**Background**

Builders of small packaging, assembly and textile machines need a 200 W AC servo motor with a built-in angle encoder and two flying leads. It must bolt onto their existing 60 mm gearboxes and brackets and run from our existing amplifier.

**Goals**

- 200 W at 3000 rpm (0.637 N m), 1.91 N m peak, 5000 rpm top speed.
- 8192 counts a turn, each true within 0.1 degree.
- Rotor inertia at most 0.14e-4 kg m², for quick indexing.
- Bearings good for 20,000 h at 3000 rpm with 245 N radial load, 25 mm in front of the mounting face, and 74 N axial.
- Factory cost under 70 euros at 60,000 a year.

**Constraints**

- Flange: 60 mm square, four 5.5 mm holes on a 70 mm circle, pilot 50 h7 and 3 mm high. M5 socket screws go in from the motor's side.
- Shaft: 14 h6, ending 30 mm from the face, with a 5 x 5 x 20 key.
- At most 110 mm behind the mounting face. Lead outlets may stand 15 mm above the square on one side, not counting the leads. Mass at most 1.25 kg.
- The amplifier gives 200 V three-phase PWM, 2.1 A rms continuous and 6.5 A rms peak, and 5 V for the encoder, which it reads over RS-485.
- Leads 250 to 350 mm long. The power lead ends in a four-way plug of 6.35 mm pitch, the encoder lead in a screened, latching six-way plug of IEEE 1394 type. Each lead withstands a pull or push of 60 N.
- Continuous rated load in 40 C air, on a 250 x 250 x 6 mm aluminium plate, without a fan.
- IP55, apart from the shaft opening and the plugs.

We are a motor maker with machining, grinding, press, winding and electronics shops. Suppliers offer forgings, castings, sintered parts, extrusions, sheet metal, plastics, rubber, magnets and cable.

**Design reasoning**

**Torque from 2.1 A**

The amplifier fixes the current, so the first question is how much torque each ampere must make: 0.637 / 2.1 = 0.30 N m/A, with the magnets hot. Inertia limits the rotor from the other side. Torque goes with diameter squared times length, but inertia with the fourth power of diameter times length. I settle on a 26 mm stator bore and a 28 mm stack. A 30 mm bore would need only 21 mm of stack, but the core and magnets would gain a third in inertia and take the rotor just past 0.14e-4 kg m².

The rotor carries eight neodymium arcs, 2.55 mm thick at the crown, on a 20 mm steel core that is one piece with the shaft. The core gives ½ · 0.069 kg · (10 mm)² = 3.5e-6 kg m² and the magnets 0.0286 kg · (11.2 mm)² = 3.6e-6. The rest of the shaft, the inner bearing rings and the disc bring the sum to about 0.12e-4.

The stator has twelve teeth with 63 turns each, four coils in series, so 252 turns a phase. With about 0.95 T of fundamental field in the bore, a pole carries 0.95 · 0.637 · 10.2 mm · 28 mm = 1.73e-4 Wb. Torque is then 1.5 · 4 · (252 · 0.866 · 1.73e-4) · 2.97 A = 0.67 N m, and I expect 0.66 after drag. With 200 turns it would be 0.53, which fails. More turns would cost voltage. At 5000 rpm the motor generates 137 V peak between lines, against some 283 V on the amplifier's rectified supply, so speed is no obstacle.

**Getting the copper in, and the heat out**

I could punch the stator as whole rings. A ring needs a 55 mm square of strip, of which only a third stays as iron, and a winding needle would need free room in every slot. The cost aim and the slot fill both speak for single teeth. They nest in the strip and are wound from outside. Fifteen turns of 0.513 mm over the enamel take 7.7 mm of the 8.1 mm window, so the wire has to lie in ordered layers. Each tooth is 56 sheets of 0.5 mm, interlocked in the die by two pegs. A tongue and groove in the yoke lock the teeth into a ring. Moulded nylon end caps and polyester tape insulate them, and a ring-shaped board joins the coils in star.

Copper loss is 3 · 2.1² · (4 · 0.52 ohm) = 28 W cold. The wire carries 13 A/mm², so it cannot rely on air. Epoxy fills the heads and slots and leads the heat to the iron. The frame is shrunk onto the stack with 0.08 mm of interference. At 90 C aluminium outgrows iron by 54 mm · 11.5e-6 · 70 K = 0.043 mm, which leaves 0.037 mm of grip. Bore and stack still need limits that keep some of it. Retaining compound backs it up.

**A square housing with room for the customer's screws**

The M5 screws sit inside the 60 mm square, so I relieve all four corners along the whole body behind the 6 mm flange plate. An 8.5 mm head then has about 1.5 mm of room. What remains is a ring of lobes, with four ways for tie bolts and four for the cover screws.

A die-cast flange and frame in one would save a joint. But one degree of draft over 59 mm takes 1 mm a side, and only 1.6 mm of metal lies between the stator bore and a screw way. An extruded frame has no draft, and its die forms the ways. So the frame is 47 mm of 6063-T6, bored and faced, between a front flange and a rear bracket. Those two and the encoder cover are die-cast A380, since machining them from bar would spoil the cost aim at this volume. Their pilots, spigots and seats are turned afterwards. Four M3 x 55 bolts tie bracket, frame and flange. The cover screws thread into the bracket, so opening the encoder leaves the motor clamped.

**Shaft and bearings**

The bearing centres lie 8 and 63 mm behind the mounting face. With 245 N at 25 mm in front, the front bearing carries 245 · 88 / 55 = 392 N and the rear one 147 N. A 6002 in front, rated at 5.6 kN, lasts (5600 / 392)³ million turns, or 16,000 h at 3000 rpm. That is too little. A 6202 at 7.65 kN lasts about 41,000 h, or 28,000 h when an outward pull of 74 N joins the 40 N of the spring washer at the rear bearing (0.56 · 392 + 2 · 114 = 448 N). The rear bearing is a 6001. The C45 shaft sees 32 · 8.1 N m / (π · 15³ mm³) = 24 MPa at the front bearing, or about 80 MPa with the notch of the grinding undercut, where C45 bears some 250 MPa in reversed bending.

The aluminium seat grows away from the front outer ring when hot, so a steel plate and three screws clamp that ring. The rear bearing floats against a 40 N wave washer and takes up the difference in growth between shaft and housing.

Each magnet pulls outward with 3.57 g · 11.0 mm · (524 rad/s)² = 11 N at top speed. Glue holds it at 0.06 MPa, where epoxy bears several, and a glass-fibre wrap backs the glue. That leaves a 0.3 mm running gap.

**Reading a tenth of a degree**

A magnet on the shaft end with a sensor chip would be cheaper than glass. Its error is commonly some tenths of a degree before calibration, and it would sit close to the motor's own field. I take a 30 mm glass disc with 2048 lines, which gives 8192 counts. An infrared LED in a black moulded holder shines through a mask and the disc onto the board. The disc's lines are centred within 0.005 mm on its hub, and the hub's play on the shaft adds as much: 0.01 / 12.5 rad = 0.046 degree. A shim under the hub, picked from 0.1 to 1 mm, sets the 0.3 mm optical gap, so the castings need no close lengths. I expect the board near 90 C, so its chips must be 125 C grades.

**Two leads that get pulled**

Both outlets are on one flat. The power lead leaves forward under a moulded cover, and the encoder lead rises from a moulded clamp. Rubber alone would let a lead slide, so a flanged brass eyelet is crimped on each jacket. The power eyelet's flange is trapped between the cover's front wall and two ribs, the other under its clamp. The earth core has its own screw on bare metal of the frame. The cables are 105 C grades. Plugs, bearings, magnets, glass, wire and screws are bought.

**Order of work**

The teeth are wound, joined, wired and potted, and go from the rear into the frame, which is heated to 200 C. The rear bearing is 28 mm across and cannot pass the 26 mm bore. So the rotor goes in from the front with flange and front bearing, and the rear bearing is pressed on afterwards. Then come bracket and tie bolts, power lead, optics, disc, board, encoder cover and encoder lead. For service, the clamp and four screws open the encoder. A new board must learn the angle between disc and poles again.

**Check against the brief**

- Rated torque: to be tested. My 0.66 N m leaves only about 4 %.
- Peak torque: to be tested. The teeth begin to saturate, and I estimate 1.91 N m at 6.5 A, with no margin. Should it fall short, the stack must be lengthened.
- 5000 rpm: voltage suffices; to be tested under load.
- 8192 counts: met. The 0.1 degree: to be tested, with 0.046 spent on centring; the run-out of the shaft's tail adds to that, and neither it nor the tail's fit has limits yet.
- Inertia: met, about 0.12e-4 kg m².
- Bearing life: met in fatigue, about 28,000 h at the front with the worst axial load, over 100,000 h at the rear. Grease life near 90 C: to be tested, once the order names a high-temperature grease.
- Flange: met, 60 mm square, 5.5 mm holes on 70 mm, pilot 50 h7. Shaft: met, 14 h6, ending at 30 mm, key 5 x 5 x 20. Plugs: met, 6.35 mm pitch and IEEE 1394 type.
- 5 V and RS-485: not shown; the encoder board's circuit isn't in the model yet.
- Length: met, 96.5 of 110 mm. Outlet height: met, 12.7 of 15 mm. Mass: met, about 1.1 of 1.25 kg.
- Leads: met, about 300 mm.
- 60 N on the leads: to be tested. I estimate that the crimp grips to about 100 N.
- Rated load at 40 C: to be tested. I expect about 107 C in the winding, under the tape's 130 C.
- IP55: to be tested.
- Cost: not costed; the parts must be priced before release. Single teeth, the extruded frame, castings and moulded outlets serve it.

Two more weak spots stay open. Cogging may reach 4 % of rated torque when cold, and the buyer must say whether that will do. No sensor watches the winding's temperature, so it must be confirmed that our amplifier guards it, or a thermistor must be added.

design.py (build123d, millimetres) builds the pieces and their assembly, and ends with product, the parts list, where each made piece names the folder of its shop programs. Its other words: bodies: what moves as one, the first standing still; joins: how the copies of a body hold; joints: a tree, each at 0 in the pose drawn; after: joints that move first; flexible: thin and springy; cables: drawn only; order: each copy with the way it comes from, and how far; show: about six seconds of the product at work; stands: false if it is held, hung or bolted down; mounted: what a wall, door or bench holds; set: formed after fitting; along: threaded on before the wire is fixed; in_place: wound, tied or threaded where it sits; carries: the load of its use; yearly: how many are made in a year; spec: the ratings, loads, sizes and flows of such a product; drives: what moves each axis; tools: tool points with their payload; harnesses: wires and cables with their ends, holds and runs, cut to length; tolerances: datums, sizes and fits that matter, by piece. Part 1 of 2:

FILE: design.py
"""200 W AC servo motor with a 60 mm flange, an optical encoder and two flying leads.

Round pieces are built about Z, which points out along the shaft; Y points to the lead outlets.
Sizes that end in _Z are stations along the shaft, counted from the mounting face.
"""
import math

from build123d import *


# Housing section
SIDE = 60
LAND = 38  # the flats between the relieved corners
RELIEF_R = 5.5  # room for an M5 socket head and its key
EDGE_R = 1.5
BODY_L = 96.5
TOP = SIDE / 2
LOBE_R = 30.3  # circle of the eight screw ways
TIE_ANGLES = (60, 150, 240, 330)
COVER_ANGLES = (30, 120, 210, 300)
DRAFT = 1
CORE_DRAFT, CAST_R = 3, 0.8
STOCK = 0.5  # machining stock on the castings
LEAD_IN = 0.3
M3_CLEAR, M25_CLEAR, M2_CLEAR, M25_DRILL = 3.4, 2.9, 2.2, 2.05

# Front flange: 60 mm servo flange, pilot 50 h7, four holes for M5 on a 70 mm circle
FLANGE_T = 6
FLANGE_CORNER_R = 4
FLANGE_L = 12
MOUNT_PCD, MOUNT_D, MOUNT_ANGLES = 70, 5.5, (45, 135, 225, 315)
PILOT_D, PILOT_H, RIM_ID = 49.99, 3, 47
GROOVE_Z = -1
NOSE_D, NOSE_Z, DISH_D, DISH_DEPTH = 36, 1, 29, 0.3
FLANGE_HOLE_D = 15.6
RETAINER_PCD = 41.5
RETAINER_ANGLES = (90, 210, 330)
SPOT_D, SPOT_Z = 6, -1.3
SPIGOT_H, SPIGOT_PLAY = 1.5, 0.03
POCKET_R = (20.3, 25.2)
POCKET_Z, RIB_W = -4, 7
TIE_THREAD, TIE_DRILL = 7.2, 8.6
IDLE_CORE, TIE_CORE = (3.6, 9.5), (2.55, 7.5)  # diameter, depth

# Bearings, ISO 15: bore, outside, width, inner ring, shield
FRONT_BEARING = (15, 35, 11, 21.4, 29.8)  # 6202
REAR_BEARING = (12, 28, 8, 17.1, 23.8)  # 6001
FRONT_BEARING_Z = -2.5
NIP = 0.2  # even a ring that is 0.12 narrow stands proud for the retainer
SEAT_PLAY = 0.01  # H7
RETAINER_Z = FRONT_BEARING_Z - FRONT_BEARING[2]
RETAINER_OD, RETAINER_ID, RETAINER_T = 48.5, 30.5, 3
WAVE_OD, WAVE_ID, WAVE_T, WAVE_H = 27.6, 23, 0.3, 1.4  # 2.6 high when free, 40 N as fitted

# Frame
FRAME_Z = -FLANGE_L
FRAME_L = 47
FRAME_FRONT_BORE, EXTRUDED_BORE = 53, 52
NOTCH_W, NOTCH_L, NOTCH_R = 10, 7, 2.5  # way for the board's tab
EARTH_X, EARTH_Z, EARTH_TURN = -5.1, -51.7, 100  # the earth screw under the outlet cover
TAG_HOLE, TAG_D, TAG_T, TAG_BEND, TAG_TAIL, TAG_W, TAG_EYE = 3.2, 5.5, 0.3, 4.5, 7.5, 3, 1.4  # solder tag M3
TAG_EYE_H = TAG_TAIL + (TAG_T - TAG_W) / 2

# Rear bracket
BRACKET_Z = FRAME_Z - FRAME_L
BRACKET_T = 5
DRUM_D, DRUM_END = 51, 7.5  # spigot for the cover
BOSS_D, BOSS_END = 33, 11.5  # pilot for the encoder carrier
CHAMBER_R, CHAMBER_DEPTH = (16.8, 24.2), 4.3  # cored out round the bearing boss
BRACKET_HOLE_D = 9
TIE_BORE_D, TIE_BORE_DEPTH = 5.8, 3.2
CARRIER_PAD_DEPTH = 1.5

# Encoder cover and gaskets
GASKET_T, GASKET_GAP = 0.5, 0.4
COVER_Z = BRACKET_Z - BRACKET_T - GASKET_GAP
COVER_L = BODY_L + COVER_Z
COVER_END_T, COVER_ROOM_D, COVER_BAY, COVER_CORE_DRAFT = 2.2, 50.4, 27.3, 1.8
COVER_SEAT_DEPTH = 2.6
RECESS_DEPTH, RECESS_CORNER, RECESS_R = 5.5, (22.5, 11.3), 3.5

# Power outlet
OUTLET_Z, OUTLET_L, OUTLET_W = -43.5, 20.5, 20
OUTLET_H, OUTLET_EAVES, OUTLET_ROOF_W = 12, 9.5, 10
OUTLET_SLOPE_L, OUTLET_REAR_H, OUTLET_SEAT = 5.5, 9, 5.6
OUTLET_WALL = 1.5
OUTLET_THREAD, OUTLET_DRILL = 4.5, 5.2  # blind
FOAM_T, FOAM_GAP = 1, 0.65
HEEL_L, TOE_AT, TOE_W = 0.8, (7.8, 4.3), 1.8  # the cover stands on these, so that the foam's squeeze is set
STOP_GAP, STOP_T, STOP_FOOT = 9, 1.4, 1  # two ribs behind the anchor's flange take a push on the lead
OUTLET_SCREW_X = 7.2
OUTLET_SCREW_Z = BRACKET_Z - BRACKET_T / 2
POWER_LEAD_D, POWER_LEAD_H = 7, 5.3
GROMMET_D, GROMMET_NOSE = 9.2, 3.5
GROMMET_BORE, GROMMET_LIP = 6.4, 1.2
SQUEEZE = 0.2

# Encoder lead clamp
CLAMP_Z, CLAMP_L, CLAMP_W, CLAMP_H = -71, 12, 20.5, 9
CLAMP_SCREW_X, CLAMP_SEAT, CLAMP_POCKET_W = 7.4, 6.8, 5.6
CLAMP_THREAD, CLAMP_DRILL = 3.9, 4.6  # blind
ENCODER_LEAD_D, LEAD_HOLE_D = 6, 6.4
CLAMP_THROAT, CLAMP_MOUTH_D, CLAMP_HOLE_DEPTH = 7, 7.4, 8
SEAL_D, SEAL_H, SEAL_ROOM_D, SEAL_ROOM_H = 9, 3, 9.6, 2.4  # a gland: squeezed, the ring fills its room and packs onto the jacket

# Lead anchors: flanged eyelets, crimped into the jackets
ANCHOR_T, ANCHOR_H, ANCHOR_R, ANCHOR_PLAY = 0.35, 4.2, 0.5, 0.1
CRIMP_DEPTH, CRIMP_FROM, CRIMP_TO, CRIMP_RAMP = 0.35, 1.5, 3.5, 0.5
POWER_ANCHOR_D, POWER_ANCHOR_FLATS, ENCODER_ANCHOR_D = 12.5, 9.8, 9.4
LEAD_PULL = 60  # newtons

# Label
LABEL_W, LABEL_L, LABEL_T, LABEL_R, LABEL_Z = 34, 20, 0.1, 1, -25

# Shaft: 14 h6 with a DIN 6885 keyway
SHAFT_D, SHAFT_END_Z = 13.995, 30
KEY_W, KEY_L, KEY_ANGLE = 5, 20, 210
KEYWAY_W, KEYWAY_DEPTH = 4.98, 3  # 5 P9
JOURNAL_FIT = 0.01  # m5
FRONT_NECK_D, CORE_D, REAR_NECK_D, TAIL_D = 18, 20, 15, 8
TAIL_PLAY, TAIL_END_Z, TAIL_THREAD, TAIL_DRILL = 0.01, -79, 7, 9
UNDERCUT_W, UNDERCUT_DEPTH, CENTRE_DEPTH = 1.3, 0.2, 2.4  # for grinding

# Magnets
POLES, MAGNET_T, GLUE, BANDAGE_T = 8, 2.55, 0.02, 0.15
MAGNET_SPAN, MAGNET_EDGE_T = 36.5, 2.1  # span and crown keep the warm motor's cogging under 2 % of rated torque
CAGE_D, CAGE_T, CAGE_WALL, FINGER_L = 25, 3, 0.9, 4

# Stator: twelve teeth, each with 63 turns of 0.45 mm grade 2 wire, 0.513 over the enamel, in layers of 15, 15, 13, 10, 7 and 3
TEETH, SHEETS, SHEET_T = 12, 56, 0.5
STACK_L = SHEETS * SHEET_T
STACK_Z = -22.5
STATOR_D, STATOR_BORE, SHRINK_FIT = 54, 26, 0.08
TOOTH_W, SHOE_BACK, YOKE_FACE, SLOT_MOUTH = 3.8, 14.2, 24, 1.8
TONGUE_AT, TONGUE_R, TONGUE_LEAD = 25.9, 0.5, 0.6  # its centre lies 0.6 degrees past the joint, so that it locks in its groove
INTERLOCKS, INTERLOCK_D, INTERLOCK_H, INTERLOCK_FIT = [(17, 0), (24.5, 0)], 1, 0.3, 0.02  # half-sheared pegs
LINER_T, LINER_DRAFT, LEG_L, GATE_STUB = 0.86, 0.5, 3, 0.1
TAPE_W, TAPE_T = STACK_L, 0.06  # it runs under the insulators' legs: 3.8 of creepage from the winding to the stack's end
CHEEK_H, BRIDGE_H, BLOCK_H, BLOCK_END, BLOCK_W = 4.2, 0.9, 2.7, 25.8, 9.4
COIL_BUILD, COIL_GAP, WIRE_D = 3, 0.4, 0.45
PIN_R, PIN_ANGLE, PIN_D, PIN_L, PIN_SUNK, PIN_FIT = 24.6, 7.5, 1, 5, 2, 0.01
BARB_D, BARB_L = 1.2, 0.6
RING_Z = STACK_Z - STACK_L - CHEEK_H
RING_OD, RING_ID, RING_T = 52.5, 28, 1  # connection board
TAB_X, TAB_W, TAB_END = 2.3, 8.6, 39.6  # off centre, clear of the earth screw
TAB_PADS = [(2.6 - TAB_X, 37.8), (-2.6 - TAB_X, 37.8), (-TAB_X, 34)]  # U, V, W
POT_D, POT_ID, POT_FRONT_Z, POT_REAR_Z = 52.8, 26.4, -18, -56.8

# Encoder
CARRIER_Z = BRACKET_Z - DRUM_END
CARRIER_D, CARRIER_T, CARRIER_H, WIRE_FLAT = 48, 4.5, 17, 19.5
POST_R, POST_D, POST_THREAD, POST_DRILL = 20.5, 5.4, 4.8, 6.2
POST_ANGLES, CARRIER_ANGLES, EAR_ANGLES = (60, 180, 300), (150, 330), (30, 210)
HOLDER_Z = CARRIER_Z - CARRIER_T
HOLDER_D, HOLDER_H, HOLDER_WALL, HOLDER_HOLE_D, EAR_W = 35.2, 10.5, 1.4, 13, 5
PEG_ANGLES, PEG_D, PEG_PLAY, PEG_L, COLUMN_D = (16, 196), 2, 0.02, 2.2, 2.8  # the holder's dowels in carrier and board
TRACK_R, TOWER_H, TOWER_L, TOWER_W = 12.5, 7.5, 8.2, 8.8
LED_D, LED_H, LED_FLANGE_D, LED_FLANGE_T, LED_TAB, LED_TAB_ANGLE, LED_PITCH, LED_WIRE_D = 4.7, 4.5, 5.4, 0.3, 1, 135, 2.54, 0.45  # JEDEC TO-46
LED_BASE, LED_BEND, LED_LEG = 2.4, 1.2, 5.5  # height in the holder; the leads are bent outward under the base
LED_BORE, LED_SEAT_D, LED_KEYWAY, LED_CHANNEL = 4.8, 5.7, 1.3, 4.4
MASK, MASK_RIM, MASK_PLAY = (5.6, 6.4, 0.5), 0.3, 0.1
DISC_D, DISC_BORE, DISC_T, OPTICAL_GAP = 30, 11, 1, 0.3
DISC_Z = HOLDER_Z - TOWER_H - MASK[2] - OPTICAL_GAP
HUB_D = DISC_BORE - 0.1  # room to centre the disc by its lines
HUB_FLANGE_D, HUB_BORE_L, HUB_END_T = 17, 5.5, 2
SHIM_D, SHIM_ID, SHIM_T = 6, 3.06, 0.5  # DIN 988, picked from 0.1 to 1 to set the optical gap
HUB_Z = TAIL_END_Z - SHIM_T
BOARD_Z = CARRIER_Z - CARRIER_H
BOARD_D, BOARD_HOLE_D, BOARD_T = 46.5, 8, 1.6
LED_NOTCH_W, LED_NOTCH_R = 4, 21  # way for the LED's wires

# Power plug: Universal Mate-N-Lok, four ways
PLUG_PITCH, SILO_D, SILO_L = 6.35, 5.8, 11.4
PLUG_L, PLUG_W, PLUG_T = 16, 27.4, 7.6
PLUG_CAVITY_D, CONTACT_D, CONTACT_BARREL_D = 4.4, 2.1, 3
POWER_PLUG = Location((-37.2, -84, 13.9), (68, 30, -16))

# Encoder plug: IEEE 1394 type, six ways, with side latches
HOOD_L, HOOD_W, HOOD_NECK_W, HOOD_T, PANEL_DEPTH = 31, 18, 12.5, 11, 0.6
SHELL_L, SHELL_W, SHELL_T, SHELL_WALL, INSERT_NOSE = 8.5, 10, 5.6, 0.3, 2.4
SHELL_TAB_L, SHELL_TAB_W, SHELL_TAB_PITCH = 0.7, 1.3, 5.5
ENCODER_PLUG = Location((9.3, -73.7, 9.1), (40, 27, 24))

# Shipping wrap
WRAP_Z, WRAP_T, WRAP_TUFT = 4, 0.1, 3.5
BAND_Z, BAND_PITCH, BAND_W, BAND_T = 19, 4, 1.4, 1

ON_FLOOR = (Align.CENTER, Align.CENTER, Align.MIN)
HANGING = (Align.CENTER, Align.CENTER, Align.MAX)


def tan(degrees):
    return math.tan(math.radians(degrees))


def polar(radius, degrees):
    return (radius * math.cos(math.radians(degrees)), radius * math.sin(math.radians(degrees)))


def ring_of(radius, angles, z=0):
    return [(*polar(radius, a), z) for a in angles]


def outline(points, plane=Plane.XZ):
    """A closed sketch through (a, b) corners; (a, b, radius) is a rounded one."""
    with BuildSketch(plane) as sketch:
        with BuildLine():
            Polyline([p[:2] for p in points], close=True)
        make_face()
        for a, b, radius in (p for p in points if len(p) == 3):
            fillet(sketch.vertices().sort_by_distance((a, b, 0))[0], radius)
    return sketch.sketch


def housing_section(z=0):
    """The square with four relieved corners that flange, frame, bracket and cover share."""
    quarter = [(TOP, LAND / 2, EDGE_R), (LAND / 2, LAND / 2, RELIEF_R), (LAND / 2, TOP, EDGE_R)]
    corners = []
    for _ in range(4):
        corners += quarter
        quarter = [(-y, x, r) for x, y, r in quarter]
    return outline(corners, Plane.XY.offset(z))


def annulus(outer_d, inner_d, z=0):
    with BuildSketch(Plane.XY.offset(z)) as sketch:
        Circle(outer_d / 2)
        Circle(inner_d / 2, mode=Mode.SUBTRACT)
    return sketch.sketch


def drafted(sketch, height, angle):
    """A level sketch extruded along Z, with sides that lean in by the angle."""
    blocks = []
    for face in sketch.faces():
        with BuildPart() as block:
            extrude(face, amount=height, dir=(0, 0, 1))
            draft([f for f in block.faces() if abs(f.normal_at().Z) < 0.5], Plane(origin=face.center(), z_dir=(0, 0, height)), angle)
        blocks.append(block.part)
    return blocks


def frustum(d, z, height, angle=CORE_DRAFT):
    """Half the section of a drafted round boss with a rounded root."""
    return to_axis([(d / 2 + 1, z - height / 4), (d / 2 + 1, z), (d / 2, z, CAST_R), (d / 2 - abs(height) * tan(angle), z + height)])


def core_pin(d, depth):
    with BuildPart() as pin:
        revolve(to_axis([(d / 2, 0), (d / 2 - depth * tan(CORE_DRAFT), depth, CAST_R)]), Axis.Z)
    return pin.part


def to_axis(contour):
    """The area between a contour (radius, z) and the axis."""
    return outline([(0, contour[0][1]), *contour, (0, contour[-1][1])])


def turned_off(contour, way):
    """What the lathe takes off outside a contour: the end face, the contour and the shoulder behind it."""
    free, shoulder = contour[0][1], contour[-1][1]
    return outline([(0, free), *contour, (SIDE, shoulder), (SIDE, free + 2 * way), (0, free + 2 * way)])


# ---------------------------------------------------------------- housing

def flange_casting():
    back, seat_r = RETAINER_Z - STOCK, FRONT_BEARING[1] / 2 - 0.3
    with BuildPart() as casting:
        with BuildSketch(Plane.XY.offset(STOCK), mode=Mode.PRIVATE) as plate:
            RectangleRounded(SIDE, SIDE, FLANGE_CORNER_R)
        add(drafted(plate.sketch, -FLANGE_T - STOCK, DRAFT))
        add(drafted(housing_section(STOCK), -FLANGE_L - 2 * STOCK, DRAFT))
        revolve(frustum(PILOT_D + 2 * STOCK, STOCK, PILOT_H), Axis.Z)
        revolve(frustum(FRAME_FRONT_BORE + 2 * STOCK, FRAME_Z - STOCK, -SPIGOT_H), Axis.Z)
        revolve(outline([  # the recess inside the rim, round the dished nose
            (0, PILOT_H + 1), (0, NOSE_Z - DISH_DEPTH), (DISH_D / 2 - DISH_DEPTH, NOSE_Z - DISH_DEPTH), (DISH_D / 2, NOSE_Z),
            (NOSE_D / 2, NOSE_Z, 0.6), (NOSE_D / 2 + 0.25, GROOVE_Z, CAST_R), (RIM_ID / 2 - 0.4, GROOVE_Z, CAST_R), (RIM_ID / 2 + 0.1, PILOT_H + 1)]), Axis.Z, mode=Mode.SUBTRACT)
        revolve(outline([  # cored bearing seat and shaft hole
            (0, back), (seat_r, back), (seat_r - 0.55, FRONT_BEARING_Z - STOCK, CAST_R), (FLANGE_HOLE_D / 2 - 0.3, FRONT_BEARING_Z - STOCK),
            (FLANGE_HOLE_D / 2 - 0.7, NOSE_Z), (0, NOSE_Z)]), Axis.Z, mode=Mode.SUBTRACT)
        with BuildSketch(Plane.XY.offset(back), mode=Mode.PRIVATE) as pockets:  # three pockets between the screw ribs
            Circle(POCKET_R[1])
            Circle(POCKET_R[0], mode=Mode.SUBTRACT)
            with PolarLocations(RETAINER_PCD / 2, 3, RETAINER_ANGLES[0]):
                Rectangle(12, RIB_W, mode=Mode.SUBTRACT)
            fillet(pockets.vertices(), 1.7)
        add(drafted(pockets.sketch, POCKET_Z - back, CORE_DRAFT), mode=Mode.SUBTRACT)
        fillet([e for e in casting.edges() if all(abs((e @ t).Z - POCKET_Z) < 0.01 for t in (0, 0.5, 1))], CAST_R)
        for angles, d, depth in ((COVER_ANGLES, *IDLE_CORE), (TIE_ANGLES, *TIE_CORE)):  # the lobes are cored out
            pin = core_pin(d, depth)
            with Locations(ring_of(LOBE_R, angles, FRAME_Z - STOCK)):
                add(pin, mode=Mode.SUBTRACT)
    return casting.part


FRONT_SEAT_R = (FRONT_BEARING[1] + SEAT_PLAY) / 2
FRONT_SPIGOT_R = (FRAME_FRONT_BORE - SPIGOT_PLAY) / 2
FLANGE_BACK_Z = RETAINER_Z + NIP
# Turned contours (radius, z), each from the free end toward the chuck
PILOT_CONTOUR = [(PILOT_D / 2 - LEAD_IN, PILOT_H), (PILOT_D / 2, PILOT_H - LEAD_IN), (PILOT_D / 2, 0)]
FLANGE_SPIGOT_CONTOUR = [(FRONT_SPIGOT_R - LEAD_IN, FLANGE_BACK_Z), (FRONT_SPIGOT_R, FLANGE_BACK_Z + LEAD_IN), (FRONT_SPIGOT_R, FRAME_Z)]
FLANGE_BORE_CONTOUR = [
    (FRONT_SEAT_R + LEAD_IN, FLANGE_BACK_Z), (FRONT_SEAT_R, FLANGE_BACK_Z + LEAD_IN), (FRONT_SEAT_R, FRONT_BEARING_Z), (RETAINER_ID / 2, FRONT_BEARING_Z),
    (RETAINER_ID / 2 - 0.4, FRONT_BEARING_Z + 0.4), (FLANGE_HOLE_D / 2, FRONT_BEARING_Z + 0.4), (FLANGE_HOLE_D / 2, NOSE_Z)]


def make_front_flange():
    with BuildPart() as flange:
        add(flange_casting())
        revolve(turned_off(PILOT_CONTOUR, 1), Axis.Z, mode=Mode.SUBTRACT)
        revolve(turned_off(FLANGE_SPIGOT_CONTOUR, -1), Axis.Z, mode=Mode.SUBTRACT)
        revolve(to_axis(FLANGE_BORE_CONTOUR), Axis.Z, mode=Mode.SUBTRACT)
        with Locations(ring_of(MOUNT_PCD / 2, MOUNT_ANGLES)):
            CounterSinkHole(MOUNT_D / 2, MOUNT_D / 2 + LEAD_IN, counter_sink_angle=90)
        with Locations(ring_of(RETAINER_PCD / 2, RETAINER_ANGLES, SPOT_Z)):
            Hole(M3_CLEAR / 2)
            Cylinder(SPOT_D / 2, 2 * PILOT_H, align=ON_FLOOR, mode=Mode.SUBTRACT)
        with Locations(ring_of(LOBE_R, TIE_ANGLES, FRAME_Z)):  # M3 for the tie bolts
            Cylinder(1.5, TIE_THREAD, align=ON_FLOOR, mode=Mode.SUBTRACT)
            Cylinder(1.25, TIE_DRILL, align=ON_FLOOR, mode=Mode.SUBTRACT)
    return flange.part


FRAME_BORE_CONTOUR = [
    (STATOR_D / 2 + LEAD_IN, -FRAME_L), (STATOR_D / 2, LEAD_IN - FRAME_L), (STATOR_D / 2, STACK_Z - FRAME_Z), (FRAME_FRONT_BORE / 2, STACK_Z - FRAME_Z + 0.5),
    (FRAME_FRONT_BORE / 2, -LEAD_IN), (FRAME_FRONT_BORE / 2 + LEAD_IN, 0)]


def frame_profile():
    with BuildSketch() as profile:
        add(housing_section())
        Circle(EXTRUDED_BORE / 2, mode=Mode.SUBTRACT)
        with Locations(ring_of(LOBE_R, TIE_ANGLES + COVER_ANGLES)):
            Circle(M3_CLEAR / 2, mode=Mode.SUBTRACT)
    return profile.sketch


def make_frame():
    with BuildPart() as frame:
        extrude(frame_profile(), amount=-FRAME_L)
        revolve(to_axis(FRAME_BORE_CONTOUR), Axis.Z, mode=Mode.SUBTRACT)
        with BuildSketch(Plane.XZ):
            with Locations((TAB_X, -FRAME_L)):
                RectangleRounded(NOTCH_W, 2 * NOTCH_L, NOTCH_R)
            with Locations((EARTH_X, EARTH_Z - FRAME_Z)):  # M3, in a spot that is masked from the paint
                Circle(1.5)
        extrude(amount=-SIDE, mode=Mode.SUBTRACT)
    return frame.part


REAR_SEAT_R = (REAR_BEARING[1] + SEAT_PLAY) / 2
REAR_SEAT_DEPTH = REAR_BEARING[2] + WAVE_H
REAR_SPIGOT_R = (STATOR_D - SPIGOT_PLAY) / 2
DRUM_R = (DRUM_D - 2 * SPIGOT_PLAY) / 2
BOSS_R = (BOSS_D - SPIGOT_PLAY) / 2
BRACKET_SPIGOT_CONTOUR = [(REAR_SPIGOT_R - LEAD_IN, SPIGOT_H), (REAR_SPIGOT_R, SPIGOT_H - LEAD_IN), (REAR_SPIGOT_R, 0)]
BRACKET_BACK_CONTOUR = [
    (BOSS_R - LEAD_IN, -BOSS_END), (BOSS_R, LEAD_IN - BOSS_END), (BOSS_R, -DRUM_END), (DRUM_R - LEAD_IN, -DRUM_END), (DRUM_R, LEAD_IN - DRUM_END), (DRUM_R, -BRACKET_T)]
BRACKET_BORE_CONTOUR = [
    (REAR_SEAT_R + LEAD_IN, 0), (REAR_SEAT_R, -LEAD_IN), (REAR_SEAT_R, -REAR_SEAT_DEPTH), (BRACKET_HOLE_D / 2, -REAR_SEAT_DEPTH), (BRACKET_HOLE_D / 2, -BOSS_END - STOCK)]


def bracket_casting():
    inner, outer = CHAMBER_R
    with BuildPart() as casting:
        add(drafted(housing_section(STOCK), -BRACKET_T - 2 * STOCK, DRAFT))
        for z, d, height in ((STOCK, STATOR_D, SPIGOT_H), (-BRACKET_T - STOCK, DRUM_D, BRACKET_T - DRUM_END), (-DRUM_END - STOCK, BOSS_D, DRUM_END - BOSS_END)):
            revolve(frustum(d + 2 * STOCK, z, height), Axis.Z)  # spigot, drum and bearing boss
        revolve(outline([  # cored shaft hole, bearing seat and chamber
            (0, -BOSS_END - 1), (BRACKET_HOLE_D / 2 - 0.7, -BOSS_END - 1), (BRACKET_HOLE_D / 2 - 0.3, STOCK - REAR_SEAT_DEPTH), (REAR_SEAT_R - 0.8, STOCK - REAR_SEAT_DEPTH, CAST_R),
            (REAR_SEAT_R - 0.3, 0), (inner - 0.2, 0), (inner + 0.2, -CHAMBER_DEPTH, 1), (outer - 0.3, -CHAMBER_DEPTH, 1), (outer + 0.3, SPIGOT_H + 1), (0, SPIGOT_H + 1)]), Axis.Z, mode=Mode.SUBTRACT)
        for angle in CARRIER_ANGLES:
            with BuildSketch(Plane.XY.offset(-BRACKET_T)):  # screw pads across the chamber
                with PolarLocations((inner + outer) / 2, 1, angle):
                    Rectangle(10, 6.6)
            extrude(amount=BRACKET_T - CARRIER_PAD_DEPTH, taper=2 * CORE_DRAFT)
    return casting.part


def make_rear_bracket():
    with BuildPart() as bracket:
        add(bracket_casting())
        revolve(turned_off(BRACKET_SPIGOT_CONTOUR, 1), Axis.Z, mode=Mode.SUBTRACT)
        revolve(turned_off(BRACKET_BACK_CONTOUR, -1), Axis.Z, mode=Mode.SUBTRACT)
        revolve(to_axis(BRACKET_BORE_CONTOUR), Axis.Z, mode=Mode.SUBTRACT)
        with Locations(ring_of(LOBE_R, TIE_ANGLES, -BRACKET_T)):
            Hole(M3_CLEAR / 2)
            Cylinder(TIE_BORE_D / 2, TIE_BORE_DEPTH, align=ON_FLOOR, mode=Mode.SUBTRACT)
        with Locations(ring_of(LOBE_R, COVER_ANGLES)):  # M3
            Hole(1.5)
        with Locations(ring_of(POST_R, CARRIER_ANGLES)):  # M2.5
            Hole(1.25)
        with Locations(Plane.XZ.offset(-TOP)):  # M2.5 for the outlet cover
            with Locations((-OUTLET_SCREW_X, -BRACKET_T / 2), (OUTLET_SCREW_X, -BRACKET_T / 2)):
                Cylinder(1.25, OUTLET_THREAD, align=ON_FLOOR, mode=Mode.SUBTRACT)
                Cylinder(M25_DRILL / 2, OUTLET_DRILL, align=ON_FLOOR, mode=Mode.SUBTRACT)
    return bracket.part


COVER_BORE_CONTOUR = [(DRUM_D / 2 + LEAD_IN, 0), (DRUM_D / 2, -LEAD_IN), (DRUM_D / 2, -COVER_SEAT_DEPTH), (DRUM_D / 2 - 1, -COVER_SEAT_DEPTH - 1)]


def cover_casting():
    floor, seat = COVER_END_T - COVER_L, RECESS_DEPTH - COVER_L
    with BuildPart() as casting:
        add(drafted(housing_section(STOCK), -COVER_L - STOCK, DRAFT))
        fillet(casting.faces().sort_by(Axis.Z)[0].edges(), 0.8)
        with BuildSketch(Plane.XY.offset(seat), mode=Mode.PRIVATE) as recesses:  # open pockets for the screw heads
            with PolarLocations(0, 4):
                with Locations(RECESS_CORNER):
                    RectangleRounded(14, 14, RECESS_R, align=(Align.MIN, Align.MIN))
        add(drafted(recesses.sketch, -RECESS_DEPTH - 1, -CORE_DRAFT), mode=Mode.SUBTRACT)
        with BuildSketch(Plane.XY.offset(STOCK), mode=Mode.PRIVATE) as room:  # a bay thins each flat but the one under the clamp
            Circle(COVER_ROOM_D / 2)
            with PolarLocations(0, 3, 180, 270):
                with Locations((COVER_BAY, -3)):
                    Rectangle(14, 26, align=(Align.MAX, Align.CENTER))
            fillet([v for v in room.vertices() if abs(v.Y) > 1], 2.5)
        add(drafted(room.sketch, floor - STOCK, COVER_CORE_DRAFT), mode=Mode.SUBTRACT)
        fillet(casting.faces().sort_by_distance((0, 0, 0.1 + floor))[0].edges(), 1)
        with Locations(ring_of(LOBE_R, COVER_ANGLES, seat)):  # cored screw ways
            Cone(M3_CLEAR / 2, M3_CLEAR / 2 + (STOCK - seat) * tan(DRAFT), STOCK - seat, align=ON_FLOOR, mode=Mode.SUBTRACT)
    return casting.part


CLAMP_ON_COVER = Location((0, TOP - (COVER_Z + STOCK - CLAMP_Z) * tan(DRAFT), CLAMP_Z - COVER_Z), (-90 - DRAFT, 0, 0))


def make_encoder_cover():
    with BuildPart() as cover:
        add(cover_casting())
        split(bisect_by=Plane.XY, keep=Keep.BOTTOM)
        revolve(to_axis(COVER_BORE_CONTOUR), Axis.Z, mode=Mode.SUBTRACT)
        with BuildSketch(Plane(CLAMP_ON_COVER)):
            Circle(LEAD_HOLE_D / 2)
        extrude(amount=-CLAMP_HOLE_DEPTH, mode=Mode.SUBTRACT)
        with Locations(CLAMP_ON_COVER):
            with GridLocations(2 * CLAMP_SCREW_X, 0, 2, 1):  # M2.5
                Cylinder(1.25, CLAMP_THREAD, align=HANGING, mode=Mode.SUBTRACT)
                Cylinder(M25_DRILL / 2, CLAMP_DRILL, align=HANGING, mode=Mode.SUBTRACT)
    return cover.part


def make_cover_gasket():
    with BuildPart() as gasket:
        extrude(housing_section(), amount=GASKET_T)
        Hole(DRUM_D / 2)
        with Locations(ring_of(LOBE_R, COVER_ANGLES)):
            Hole(M3_CLEAR / 2)
    return gasket.part


def make_bearing_retainer():
    with BuildPart() as retainer:
        extrude(annulus(RETAINER_OD, RETAINER_ID), amount=RETAINER_T)
        with Locations(ring_of(RETAINER_PCD / 2, RETAINER_ANGLES)):  # M3
            Hole(1.5)
    return retainer.part


def make_label():
    with BuildPart() as label:
        with BuildSketch():
            RectangleRounded(LABEL_W, LABEL_L, LABEL_R)
        extrude(amount=LABEL_T)
    return label.part


# ---------------------------------------------------------------- lead outlets: Z up, Y toward the encoder

OUTLET_SCREW_Y = OUTLET_Z - OUTLET_SCREW_Z
OUTLET_ROOM_END = OUTLET_L - OUTLET_SLOPE_L - 1.2
TOES = [(s * TOE_AT[0], TOE_AT[1]) for s in (-1, 1)]
GROMMET_BACK = OUTLET_WALL + SQUEEZE + GROMMET_LIP


def arch(width, plane, flare=0, foot=0):
    """The doorway that the power lead leaves by."""
    with BuildSketch(plane) as sketch:
        with BuildLine():
            ThreePointArc((width / 2, POWER_LEAD_H), (0, POWER_LEAD_H + width / 2), (-width / 2, POWER_LEAD_H))
            Polyline((-width / 2, POWER_LEAD_H), (-width / 2 - flare, -foot), (width / 2 + flare, -foot), (width / 2, POWER_LEAD_H))
        make_face()
    return sketch.sketch


def outlet_block(wall, end):
    """The house-shaped outlet, less a wall all round."""
    half, ridge = OUTLET_W / 2 - wall, OUTLET_ROOF_W / 2 - wall / 4
    with BuildPart() as block:
        with BuildSketch():
            with Locations((0, wall)):
                RectangleRounded(2 * half, end - wall, 0.8, align=(Align.CENTER, Align.MIN))
        extrude(amount=OUTLET_H - wall, taper=DRAFT)
        for s in (-1, 1):
            bevel = [(s * ridge, OUTLET_H - wall), (s * half, OUTLET_EAVES - 0.6 * wall), (s * half, OUTLET_H - wall)]
            extrude(outline(bevel), amount=OUTLET_L, dir=(0, 1, 0), mode=Mode.SUBTRACT)
    return block.part


def outlet_room():
    """The hollow of the outlet, less the two stop ribs that slide down behind the anchor's flange."""
    with BuildPart() as ribs:
        with BuildSketch(Plane.XY.offset(OUTLET_H)):
            with Locations((0, GROMMET_BACK + ANCHOR_T + STOP_T / 2)):
                Rectangle(OUTLET_W, STOP_T)
                Rectangle(STOP_GAP, STOP_T, mode=Mode.SUBTRACT)
        extrude(amount=STOP_FOOT - OUTLET_H, taper=DRAFT)
        chamfer(ribs.edges().group_by(Axis.Z)[0].group_by(Axis.Y)[0], 2 * LEAD_IN)
    with BuildPart() as room:
        add(outlet_block(OUTLET_WALL, OUTLET_ROOM_END))
        add(ribs.part, mode=Mode.SUBTRACT)
    return room.part


def make_outlet_cover():
    start = OUTLET_L - OUTLET_SLOPE_L
    with BuildPart() as cover:
        add(outlet_block(0, OUTLET_L))
        extrude(outline([(start, OUTLET_H), (OUTLET_L, OUTLET_REAR_H), (OUTLET_L, OUTLET_H)], Plane.YZ), amount=OUTLET_W, both=True, mode=Mode.SUBTRACT)
        with BuildSketch(Plane.XY.offset(OUTLET_SEAT)):  # screw seats
            with Locations([(s * (OUTLET_SCREW_X + 2.3), OUTLET_SCREW_Y + 2.3) for s in (-1, 1)]):
                RectangleRounded(10, 10, 2)
        extrude(amount=OUTLET_H, taper=-DRAFT, mode=Mode.SUBTRACT)
        with Locations([(s * OUTLET_SCREW_X, OUTLET_SCREW_Y) for s in (-1, 1)]):
            Cone(M25_CLEAR / 2, M25_CLEAR / 2 - 0.08, OUTLET_SEAT, align=ON_FLOOR, mode=Mode.SUBTRACT)
        add(outlet_room(), mode=Mode.SUBTRACT)
        with BuildSketch():  # cored between the screws
            with Locations((0, OUTLET_SCREW_Y - 1.3)):
                RectangleRounded(6, 3, 0.8)
        extrude(amount=OUTLET_REAR_H - 1, taper=DRAFT, mode=Mode.SUBTRACT)
        extrude(arch(GROMMET_D - 2 * SQUEEZE, Plane.XZ, 0.1), amount=-OUTLET_WALL - 0.5, mode=Mode.SUBTRACT)
        with BuildSketch(Plane.XY.offset(OUTLET_EAVES)):  # toes
            with Locations(TOES):
                RectangleRounded(TOE_W, TOE_W, 0.4)
        extrude(amount=-OUTLET_EAVES - FOAM_GAP, taper=DRAFT)
        with BuildSketch():  # heel, down to the bracket's drafted top
            with Locations((0, OUTLET_L)):
                Rectangle(OUTLET_W - 2 * HEEL_L, HEEL_L, align=(Align.CENTER, Align.MAX))
        extrude(amount=-FOAM_GAP - BRACKET_T * tan(DRAFT))
    return cover.part


def make_outlet_gasket():
    with BuildPart() as gasket:
        with BuildSketch():
            RectangleRounded(OUTLET_W, OUTLET_L - HEEL_L, 0.8, align=(Align.CENTER, Align.MIN))
            RectangleRounded(GROMMET_D - 2 * SQUEEZE, 2 * (OUTLET_WALL + GROMMET_LIP), 0.5, mode=Mode.SUBTRACT)  # tight round the grommet's foot
            with Locations((0, OUTLET_ROOM_END)):  # window for the board's tab and the earth tag
                RectangleRounded(NOTCH_W + 2 * TAB_X, NOTCH_L, 0.8, align=(Align.CENTER, Align.MAX), mode=Mode.SUBTRACT)
            with Locations((EARTH_X, OUTLET_Z - EARTH_Z)):
                Circle(TAG_D / 2 + 0.1, mode=Mode.SUBTRACT)
            with Locations([(s * OUTLET_SCREW_X, OUTLET_SCREW_Y + 1) for s in (-1, 1)]):
                SlotCenterToCenter(2, 2.6, rotation=90, mode=Mode.SUBTRACT)
            with Locations(TOES):
                Circle(0.75, mode=Mode.SUBTRACT)
        extrude(amount=FOAM_T)
    return gasket.part


def make_power_grommet():
    """The lead leaves it along Z."""
    sleeve = (POWER_LEAD_D + ANCHOR_PLAY) / 2 + ANCHOR_T
    with BuildPart() as grommet:
        extrude(arch(GROMMET_D, Plane.XY, foot=FOAM_GAP + 2 * SQUEEZE), amount=-GROMMET_BACK)
        with Locations((0, 0, -GROMMET_BACK)):  # wings between the wall and the anchor's flange
            Box(GROMMET_D + 3.4, OUTLET_EAVES - 1, GROMMET_LIP, align=(Align.CENTER, Align.MIN, Align.MIN))
        with Locations((0, POWER_LEAD_H)):
            Cone(GROMMET_D / 2 - SQUEEZE, GROMMET_D / 2 - 2 * SQUEEZE, GROMMET_NOSE, align=ON_FLOOR)
            Hole(GROMMET_BORE / 2)
        with Locations((0, POWER_LEAD_H, -GROMMET_BACK)):  # seat for the anchor's sleeve
            Cone(sleeve + SQUEEZE, sleeve - CRIMP_DEPTH, CRIMP_FROM - ANCHOR_T, align=ON_FLOOR, mode=Mode.SUBTRACT)
            Cylinder(sleeve - CRIMP_DEPTH, ANCHOR_H - ANCHOR_T, align=ON_FLOOR, mode=Mode.SUBTRACT)
    return grommet.part


def lead_anchor(lead_d, flange_d, flats, crimp):
    """A drawn eyelet that stands on its flange. The crimp sinks its waist into the jacket and leaves a bell mouth."""
    r = (lead_d + ANCHOR_PLAY) / 2
    waist = [(r, CRIMP_FROM - CRIMP_RAMP), (r - crimp, CRIMP_FROM), (r - crimp, CRIMP_TO), (r, CRIMP_TO + CRIMP_RAMP)] if crimp else []
    bore = [(flange_d / 2, 0), (r, 0, ANCHOR_R + ANCHOR_T), *waist, (r, ANCHOR_H)]
    skin = [(flange_d / 2, ANCHOR_T), (r + ANCHOR_T, ANCHOR_T, ANCHOR_R), *[(x + ANCHOR_T * r / x, z) for x, z in bore[2:]]]
    with BuildPart() as anchor:
        revolve(outline(bore + skin[::-1]), Axis.Z)
        if flats:
            Box(2 * flange_d, flats, 3 * ANCHOR_H, mode=Mode.INTERSECT)
    return anchor.part


def make_power_anchor(crimp=CRIMP_DEPTH):
    """Its flange lies between the doorway and the stop ribs and takes pull and push; its flat lies under the roof and takes the twist."""
    return lead_anchor(POWER_LEAD_D, POWER_ANCHOR_D, POWER_ANCHOR_FLATS, crimp)


def make_encoder_anchor(crimp=CRIMP_DEPTH):
    """Its flange is held between the gland's ring and the roof of the clamp's pocket."""
    return lead_anchor(ENCODER_LEAD_D, ENCODER_ANCHOR_D, None, crimp)


def make_lead_clamp():
    roof, sleeve = SEAL_ROOM_H + ANCHOR_T, ENCODER_LEAD_D / 2 + ANCHOR_T + 2 * ANCHOR_PLAY
    with BuildPart() as clamp:
        with BuildSketch():
            RectangleRounded(CLAMP_W, CLAMP_L, 1.2)
        extrude(amount=CLAMP_H, taper=DRAFT)
        fillet(clamp.faces().sort_by(Axis.Z)[-1].edges(), 0.8)
        with BuildSketch(Plane.XY.offset(CLAMP_SEAT)):
            with GridLocations(2 * CLAMP_SCREW_X + 6, 0, 2, 1):
                SlotCenterToCenter(6, CLAMP_POCKET_W)
        extrude(amount=CLAMP_H, taper=-DRAFT, mode=Mode.SUBTRACT)
        with GridLocations(2 * CLAMP_SCREW_X, 0, 2, 1):
            Cone(M25_CLEAR / 2, M25_CLEAR / 2 - 0.07, CLAMP_SEAT, align=ON_FLOOR, mode=Mode.SUBTRACT)
        revolve(to_axis([  # room for the gland's ring, seat for the anchor, throat and bell mouth
            (SEAL_ROOM_D / 2 + 0.1, 0), (SEAL_ROOM_D / 2, roof), (sleeve + LEAD_IN, roof), (sleeve + 0.05, roof + LEAD_IN), (sleeve, CLAMP_THROAT - 0.4),
            (LEAD_HOLE_D / 2, CLAMP_THROAT), (CLAMP_MOUTH_D / 2, CLAMP_H)]), Axis.Z, mode=Mode.SUBTRACT)
    return clamp.part


def make_encoder_grommet():
    with BuildPart() as grommet:
        extrude(annulus(SEAL_D, ENCODER_LEAD_D - 2 * SQUEEZE), amount=SEAL_H)
    return grommet.part


# ---------------------------------------------------------------- rotor

JOURNAL_R = ((FRONT_BEARING[0] + JOURNAL_FIT) / 2, (REAR_BEARING[0] + JOURNAL_FIT) / 2)
TAIL_R = (TAIL_D - TAIL_PLAY) / 2
TAIL_Z = BRACKET_Z - REAR_BEARING[2] - 0.5
# Steps (radius, from z, to z, chamfer), from each end toward the core
FRONT_STEPS = [(SHAFT_D / 2, SHAFT_END_Z, PILOT_H, 0.5), (JOURNAL_R[0], PILOT_H, RETAINER_Z, JOURNAL_R[0] - SHAFT_D / 2), (FRONT_NECK_D / 2, RETAINER_Z, STACK_Z, LEAD_IN)]
CAGE_SEAT_Z = STACK_Z - STACK_L - CAGE_T - LEAD_IN
REAR_STEPS = [
    (TAIL_R, TAIL_END_Z, TAIL_Z, 0.5), (JOURNAL_R[1], TAIL_Z, BRACKET_Z, 0.5),
    (REAR_NECK_D / 2, BRACKET_Z, CAGE_SEAT_Z, LEAD_IN), (FRONT_NECK_D / 2, CAGE_SEAT_Z, STACK_Z - STACK_L, LEAD_IN)]


def stepped(steps):
    corners = [p for r, a, b, c in steps for p in ((r - c, a), (r, a + math.copysign(c, b - a)), (r, b))]
    return [p for k, p in enumerate(corners) if math.dist(p, corners[k - 1]) > 0.01]


def make_shaft():
    with BuildPart() as shaft:
        revolve(to_axis(stepped(FRONT_STEPS) + [(CORE_D / 2, STACK_Z), (CORE_D / 2, STACK_Z - STACK_L)] + stepped(REAR_STEPS)[::-1]), Axis.Z)
        for bearing, z, way in ((FRONT_BEARING, RETAINER_Z, 1), (REAR_BEARING, BRACKET_Z, -1)):
            extrude(annulus(CORE_D, bearing[0] - 2 * UNDERCUT_DEPTH, z), amount=way * UNDERCUT_W, mode=Mode.SUBTRACT)
        with BuildSketch(Plane.YZ.offset(SHAFT_D / 2 - KEYWAY_DEPTH)):
            with Locations((0, SHAFT_END_Z)):
                SlotCenterToCenter(2 * KEY_L, KEYWAY_W, rotation=90)
        extrude(amount=KEY_W, mode=Mode.SUBTRACT)
        with Locations((0, 0, SHAFT_END_Z)):  # 60 degree centre
            Cone(0, CENTRE_DEPTH * tan(30), CENTRE_DEPTH, align=HANGING, mode=Mode.SUBTRACT)
        with Locations((0, 0, TAIL_END_Z)):  # M3 for the disc hub
            Cylinder(1.5, TAIL_THREAD, align=ON_FLOOR, mode=Mode.SUBTRACT)
            Cylinder(1.25, TAIL_DRILL, align=ON_FLOOR, mode=Mode.SUBTRACT)
    return shaft.part


def make_key():
    with BuildPart() as key:
        Box(KEY_L, KEY_W, KEY_W, align=ON_FLOOR)
        chamfer(key.edges(), 0.3)
    return key.part


def pole_section(span, crown_r):
    """A sector on the core, about +X, that is MAGNET_EDGE_T thick at its sides."""
    inner, edge = CORE_D / 2 + GLUE, CORE_D / 2 + MAGNET_EDGE_T
    with BuildSketch() as sketch:
        with BuildLine():
            ThreePointArc(polar(inner, -span / 2), (inner, 0), polar(inner, span / 2))
            ThreePointArc(polar(edge, -span / 2), (crown_r, 0), polar(edge, span / 2))
            for side in (-span / 2, span / 2):
                Line(polar(inner, side), polar(edge, side))
        make_face()
    return sketch.sketch


def make_magnet():
    with BuildPart() as magnet:
        extrude(pole_section(MAGNET_SPAN, CORE_D / 2 + MAGNET_T), amount=STACK_L, dir=(0, 0, -1))
    return magnet.part


def make_magnet_cage():
    """An end ring: its face stops the magnets, its fingers space them, and its trough takes the balancing putty."""
    finger = drafted(pole_section(360 / POLES - MAGNET_SPAN - 0.2, CORE_D / 2 + MAGNET_EDGE_T), -FINGER_L, LINER_DRAFT)
    with BuildPart() as cage:
        add(drafted(annulus(CAGE_D, FRONT_NECK_D + 2 * GLUE), CAGE_T, LINER_DRAFT))
        add(drafted(annulus(CAGE_D - 2 * CAGE_WALL, FRONT_NECK_D + 2 * CAGE_WALL, CAGE_T), CAGE_WALL - CAGE_T, DRAFT), mode=Mode.SUBTRACT)
        with PolarLocations(0, POLES, 180 / POLES):
            add(finger)
    return cage.part


def make_magnet_wrap():
    """The tape lies on the magnets' crowns, and its resin fills the wedges beside them."""
    magnet = make_magnet()
    with BuildPart() as wrap:
        extrude(annulus(CORE_D + 2 * (MAGNET_T + BANDAGE_T), CORE_D + 2 * (MAGNET_EDGE_T + GLUE)), amount=-STACK_L)
        with PolarLocations(0, POLES):
            add(magnet, mode=Mode.SUBTRACT)
    return wrap.part


def make_inner_ring(bearing):
    bore, _, width, inner_ring, _ = bearing
    with BuildPart() as ring:
        extrude(annulus(inner_ring, bore), amount=width)
        chamfer(ring.edges().filter_by(GeomType.CIRCLE).group_by(SortBy.RADIUS)[0], LEAD_IN)
        with Locations((0, 0, width / 2)):  # raceway
            Torus(inner_ring / 2 + width / 8, width / 4, mode=Mode.SUBTRACT)
    return ring.part


def make_outer_ring(bearing):
    _, outside, width, inner_ring, shield = bearing
    with BuildPart() as ring:
        extrude(annulus(outside, shield), amount=width)
        chamfer(ring.edges().filter_by(GeomType.CIRCLE).group_by(SortBy.RADIUS)[-1], LEAD_IN)
        extrude(annulus(shield, inner_ring + 0.2, 0.3), amount=width - 0.6)
        with Locations((0, 0, width / 2)):  # the row of balls
            Torus(inner_ring / 2 + width / 8, width / 4 - 0.02)
    return ring.part


def make_wave_washer():
    wave = (WAVE_H + SQUEEZE - WAVE_T) / 2  # its crests press on the outer ring
    rims = [Edge.make_spline([(*polar(d / 2, a), wave + polar(wave, 3 * a)[0]) for a in range(0, 360, 10)], periodic=True) for d in (WAVE_ID, WAVE_OD)]
    with BuildPart() as washer:
        extrude(Face.make_surface_from_curves(*rims), amount=WAVE_T, dir=(0, 0, 1))
    return washer.part


def round_shaft_and_key(gap, z=0):
    """The line that film or a band takes round the shaft and its key."""
    r, corner = SHAFT_D / 2 + gap, (SHAFT_D / 2 - KEYWAY_DEPTH + KEY_W + gap, KEY_W / 2 + gap / 3)
    leaves = math.degrees(math.atan2(corner[1], corner[0]) + math.acos(r / math.hypot(*corner)))
    with BuildSketch(Plane.XY.offset(z)) as sketch:
        with BuildLine():
            ThreePointArc(polar(r, leaves), (-r, 0), polar(r, -leaves))
            Polyline(polar(r, -leaves), (corner[0], -corner[1]), corner, polar(r, leaves))
        make_face()
    return sketch.sketch


def make_shaft_wrap():
    length = SHAFT_END_Z - WRAP_Z
    with BuildPart() as wrap:
        for gap, mode in ((WRAP_T + GLUE, Mode.ADD), (GLUE, Mode.SUBTRACT)):
            extrude(round_shaft_and_key(gap), amount=length + gap, mode=mode)
            extrude(round_shaft_and_key(gap, length + gap), amount=WRAP_TUFT, taper=40, mode=mode)  # the folds of the end
    return wrap.part


def make_rubber_band():
    with BuildPart() as band:
        for z in (0, BAND_PITCH):
            extrude(round_shaft_and_key(WRAP_T + BAND_T, z), amount=BAND_W)
        crossing = [(-4, 0), (4, BAND_PITCH), (4, BAND_PITCH + BAND_W), (-4, BAND_W)]  # from one turn to the next
        extrude(outline(crossing, Plane.YZ), amount=SHAFT_D, dir=(-1, 0, 0))
        extrude(round_shaft_and_key(WRAP_T + BAND_T), amount=BAND_PITCH + BAND_W, mode=Mode.INTERSECT)
        extrude(round_shaft_and_key(WRAP_T), amount=BAND_PITCH + BAND_W, mode=Mode.SUBTRACT)
    return band.part


# ---------------------------------------------------------------- stator: a tooth lies along +X

HALF_PITCH = 180 / TEETH
COIL_FROM, COIL_TO = SHOE_BACK + LINER_T, YOKE_FACE - LINER_T
BOBBIN_HALF = TOOTH_W / 2 + LINER_T


def slot_edge(x):
    """How far a coil or cheek may reach sideways at radius x."""
    return x * tan(HALF_PITCH) - COIL_GAP / 2


def both_sides(points):
    return points + [(p[0], -p[1], *p[2:]) for p in reversed(points)]


def make_lamination():
    far, tip = STATOR_D / 2 + 1, STATOR_BORE / 2 * tan(HALF_PITCH) - SLOT_MOUTH / 2
    side = [(far, far * tan(HALF_PITCH)), (YOKE_FACE, YOKE_FACE * tan(HALF_PITCH)), (YOKE_FACE, TOOTH_W / 2, 0.25), (SHOE_BACK, TOOTH_W / 2, 0.25), (SHOE_BACK - 0.5, tip, 0.25), (STATOR_BORE / 2 - 1, tip)]
    with BuildPart() as lamination:
        with BuildSketch():
            add(outline(both_sides(side), Plane.XY))
            Circle((STATOR_D + SHRINK_FIT) / 2, mode=Mode.INTERSECT)
            Circle(STATOR_BORE / 2, mode=Mode.SUBTRACT)
            with Locations(polar(TONGUE_AT, TONGUE_LEAD + HALF_PITCH)):
                Circle(TONGUE_R - GLUE)
            with Locations(polar(TONGUE_AT, TONGUE_LEAD - HALF_PITCH)):
                Circle(TONGUE_R, mode=Mode.SUBTRACT)
        extrude(amount=SHEET_T)
        with Locations(INTERLOCKS):
            Cylinder((INTERLOCK_D + INTERLOCK_FIT) / 2, SHEET_T + INTERLOCK_H, align=ON_FLOOR)
            Cylinder(INTERLOCK_D / 2, INTERLOCK_H, align=ON_FLOOR, mode=Mode.SUBTRACT)
    return lamination.part

def liner_sections(inner):
    """The channels between tape and coil, one on each side of the tooth; inner is how far they reach along the shoe."""
    shoe, flank, yoke, outer = SHOE_BACK + TAPE_T, TOOTH_W / 2 + TAPE_T, YOKE_FACE - TAPE_T, slot_edge(COIL_TO)
    side = [(shoe, inner), (shoe, flank, 0.3), (yoke, flank, 0.3), (yoke, outer), (COIL_TO, outer), (COIL_TO, BOBBIN_HALF), (COIL_FROM, BOBBIN_HALF), (COIL_FROM, inner)]
    return [outline(points, Plane.XY) for points in (side, both_sides(side)[len(side):])]


def make_insulator():
    """An end cap: the head stands on the stack's end, and two short legs enter the slots over the tape."""
    inner, outer = slot_edge(SHOE_BACK), slot_edge(COIL_TO)
    with BuildPart() as insulator:
        bridge = [(-BOBBIN_HALF, 0), (BOBBIN_HALF, 0), (BOBBIN_HALF, BRIDGE_H, 0.8), (-BOBBIN_HALF, BRIDGE_H, 0.8)]
        extrude(outline(bridge, Plane.YZ.offset(COIL_FROM - 0.2)), amount=COIL_TO - COIL_FROM + 0.4)
        for start, end, width, height in ((SHOE_BACK, COIL_FROM, 2 * inner, CHEEK_H), (COIL_TO, YOKE_FACE, 2 * outer, BLOCK_H), (COIL_TO, BLOCK_END, BLOCK_W, BLOCK_H), (COIL_TO, YOKE_FACE + 0.6, TOOTH_W, CHEEK_H)):
            with BuildSketch():  # inner cheek, outer cheek, pin block, seat for the board
                with Locations((start, 0)):
                    Rectangle(end - start, width, align=(Align.MIN, Align.CENTER))
            extrude(amount=height, taper=DRAFT)
        for leg in liner_sections(inner):
            add(drafted(leg, -LEG_L, LINER_DRAFT))
        with Locations(INTERLOCKS):  # the end sheet's pegs
            Cylinder(INTERLOCK_D / 2 + 0.1, INTERLOCK_H, align=ON_FLOOR, mode=Mode.SUBTRACT)
        with Locations(ring_of(PIN_R, (-PIN_ANGLE, PIN_ANGLE), BLOCK_H)):
            Cylinder((PIN_D - PIN_FIT) / 2, PIN_SUNK, align=HANGING, mode=Mode.SUBTRACT)
    return insulator.part


def make_slot_tape():
    """It lines shoe, tooth and yoke from one end of the stack to the other."""
    def lining(t):
        return [(SHOE_BACK + t, slot_edge(SHOE_BACK)), (SHOE_BACK + t, TOOTH_W / 2 + t, 0.3 - t), (YOKE_FACE - t, TOOTH_W / 2 + t, 0.3 - t), (YOKE_FACE - t, slot_edge(YOKE_FACE) + COIL_GAP / 4)]

    with BuildPart() as tape:
        extrude(outline(lining(0) + lining(TAPE_T)[::-1], Plane.XY), amount=TAPE_W / 2, both=True)
    return tape.part


def coil_turn(x, build):
    with BuildSketch(Plane.YZ.offset(x)) as turn:
        with Locations((0, -STACK_L / 2)):
            RectangleRounded(2 * (BOBBIN_HALF + build), STACK_L + 2 * (BRIDGE_H + build), 0.7 + build)
    return turn.sketch


def coil_envelope():
    full = (BOBBIN_HALF + COIL_BUILD + COIL_GAP / 2) / tan(HALF_PITCH)
    with BuildPart() as envelope:
        loft([coil_turn(COIL_FROM, slot_edge(COIL_FROM) - BOBBIN_HALF), coil_turn(full, COIL_BUILD)], ruled=True)
        extrude(coil_turn(full, COIL_BUILD), amount=COIL_TO - full)
    return envelope.part


def make_coil():
    """The winding as one body, with its start and its end wrapped round the two pins."""
    with BuildPart() as coil:
        add(coil_envelope())
        extrude(coil_turn(SHOE_BACK, 0), amount=YOKE_FACE - SHOE_BACK, mode=Mode.SUBTRACT)
        with Locations(ring_of(PIN_R, (-PIN_ANGLE, PIN_ANGLE), -STACK_L - BLOCK_H - WIRE_D)):
            Cylinder(PIN_D / 2 + WIRE_D, 2 * WIRE_D)
            with Locations((-1.3, 0, 0)):
                Cylinder(WIRE_D / 2, 1.2, rotation=(0, 90, 0))
            Cylinder(PIN_D / 2, 2 * WIRE_D, mode=Mode.SUBTRACT)
    return coil.part


def make_terminal_pin():
    with BuildPart() as pin:
        Cylinder(PIN_D / 2, PIN_L, align=HANGING)
        barbs = [(-PIN_D / 2 + 0.05, -0.2), (PIN_D / 2 - 0.05, -0.2), (BARB_D / 2, -0.2 - BARB_L), (-BARB_D / 2, -0.2 - BARB_L)]
        extrude(outline(barbs), amount=0.12, both=True)  # two swaged barbs bite into the nylon
    return pin.part


def make_connection_board():
    """Its underside lies on the insulators, so its X runs against the motor's."""
    with BuildPart() as board:
        with BuildSketch() as shape:
            Circle(RING_OD / 2)
            with Locations((-TAB_X, 0)):
                Rectangle(TAB_W, TAB_END, align=(Align.CENTER, Align.MIN))
            fillet([v for v in shape.vertices() if v.Y > 1], 1)
            Circle(RING_ID / 2, mode=Mode.SUBTRACT)
            with PolarLocations(PIN_R, 2 * TEETH, PIN_ANGLE):
                Circle(PIN_D / 2 + 0.1, mode=Mode.SUBTRACT)
        extrude(amount=RING_T)
    return board.part


def make_potting():
    """Resin over both winding heads, joined through the slots."""
    front, back, board = POT_FRONT_Z - STACK_Z, POT_REAR_Z - STACK_Z, RING_Z - STACK_Z
    web = both_sides([(YOKE_FACE - 1, COIL_GAP / 2 - 0.02), (POT_ID / 2 + 0.2, COIL_GAP / 2 - 0.02)])
    with BuildPart() as potting:
        extrude(annulus(POT_D, POT_ID), amount=front)
        extrude(annulus(POT_D, POT_ID, -STACK_L), amount=back + STACK_L)
        with BuildSketch(Plane.XY.offset(CHEEK_H)):  # the insulators' cheeks and blocks
            with PolarLocations(0, TEETH):
                for start, end, width in ((SHOE_BACK, COIL_FROM + GLUE, 2 * slot_edge(SHOE_BACK)), (COIL_TO - GLUE, YOKE_FACE, 2 * slot_edge(COIL_TO)), (COIL_TO, BLOCK_END + GATE_STUB, BLOCK_W)):
                    with Locations((start, 0)):
                        Rectangle(end - start, width, align=(Align.MIN, Align.CENTER))
        extrude(amount=board - CHEEK_H, mode=Mode.SUBTRACT)
        coil = coil_envelope()
        with PolarLocations(0, TEETH):
            add(coil, mode=Mode.SUBTRACT)
        web = outline(web, Plane.XY)
        with BuildSketch():
            with PolarLocations(0, TEETH, HALF_PITCH):
                add(web)
        extrude(amount=-STACK_L)
        liners = liner_sections(SHOE_BACK * tan(HALF_PITCH))
        with BuildSketch(Plane.XY.offset(-LEG_L)):  # between coil and tape, from leg to leg
            with PolarLocations(0, TEETH):
                add(liners)
        extrude(amount=2 * LEG_L - STACK_L)
        with BuildSketch(Plane.XY.offset(board)):  # the board
            Circle(POT_D)
            Circle(RING_ID / 2, mode=Mode.SUBTRACT)
        extrude(amount=-RING_T, mode=Mode.SUBTRACT)
        with BuildSketch(Plane.XY.offset(board)):  # the pins' tips
            with PolarLocations(PIN_R, 2 * TEETH, PIN_ANGLE):
                Circle(PIN_D / 2 + GLUE)
        extrude(amount=CHEEK_H - BLOCK_H + PIN_SUNK - PIN_L, mode=Mode.SUBTRACT)
    return potting.part


# ---------------------------------------------------------------- encoder

def carrier_casting():
    with BuildPart() as casting:
        with BuildSketch(Plane.XY.offset(STOCK), mode=Mode.PRIVATE) as ring:
            Circle(CARRIER_D / 2)
            with Locations((0, WIRE_FLAT)):  # way for the lead's cores
                RectangleRounded(12, 12, 2, align=(Align.CENTER, Align.MIN), mode=Mode.SUBTRACT)
        add(drafted(ring.sketch, -CARRIER_T - STOCK, CORE_DRAFT))
        revolve(to_axis([(BOSS_D / 2 - 0.7, STOCK), (BOSS_D / 2 - 0.3, -CARRIER_T)]), Axis.Z, mode=Mode.SUBTRACT)
        with BuildSketch(Plane.XY.offset(-CARRIER_T), mode=Mode.PRIVATE) as posts:
            with Locations(ring_of(POST_R, POST_ANGLES)):
                Circle(POST_D / 2)
        add(drafted(posts.sketch, CARRIER_T - CARRIER_H - STOCK, 1.5 * DRAFT))
    return casting.part


CARRIER_BORE_CONTOUR = [(BOSS_D / 2 + 0.5, 0), (BOSS_D / 2, -0.5), (BOSS_D / 2, -CARRIER_T - STOCK)]


def make_encoder_carrier():
    with BuildPart() as carrier:
        add(carrier_casting())
        Box(SIDE, SIDE, CARRIER_H, align=HANGING, mode=Mode.INTERSECT)
        revolve(to_axis(CARRIER_BORE_CONTOUR), Axis.Z, mode=Mode.SUBTRACT)
        with Locations(ring_of(POST_R, CARRIER_ANGLES)):
            Hole(M25_CLEAR / 2)
        with Locations(ring_of(POST_R, EAR_ANGLES)):  # M2
            Hole(1)
        with Locations(ring_of(POST_R, PEG_ANGLES)):  # reamed H7
            Hole(PEG_D / 2)
        with Locations(ring_of(POST_R, POST_ANGLES, -CARRIER_H)):  # M2
            Cylinder(1, POST_THREAD, align=ON_FLOOR, mode=Mode.SUBTRACT)
            Cylinder(0.8, POST_DRILL, align=ON_FLOOR, mode=Mode.SUBTRACT)
    return carrier.part


def led_seat():
    """The room under the tower: a counterbore for the TO-46 flange, a keyway for its tab and a channel for its leads."""
    with BuildSketch() as seat:
        with Locations((TRACK_R, 0)):
            Circle(LED_SEAT_D / 2)
            Rectangle(LED_SEAT_D / 2 + LED_TAB + 0.1, LED_KEYWAY, rotation=LED_TAB_ANGLE, align=(Align.MIN, Align.CENTER))
            Rectangle(LED_LEG + 1, LED_CHANNEL, align=(Align.MIN, Align.CENTER))
    return drafted(seat.sketch, -LED_BASE - LED_FLANGE_T, DRAFT)[0]
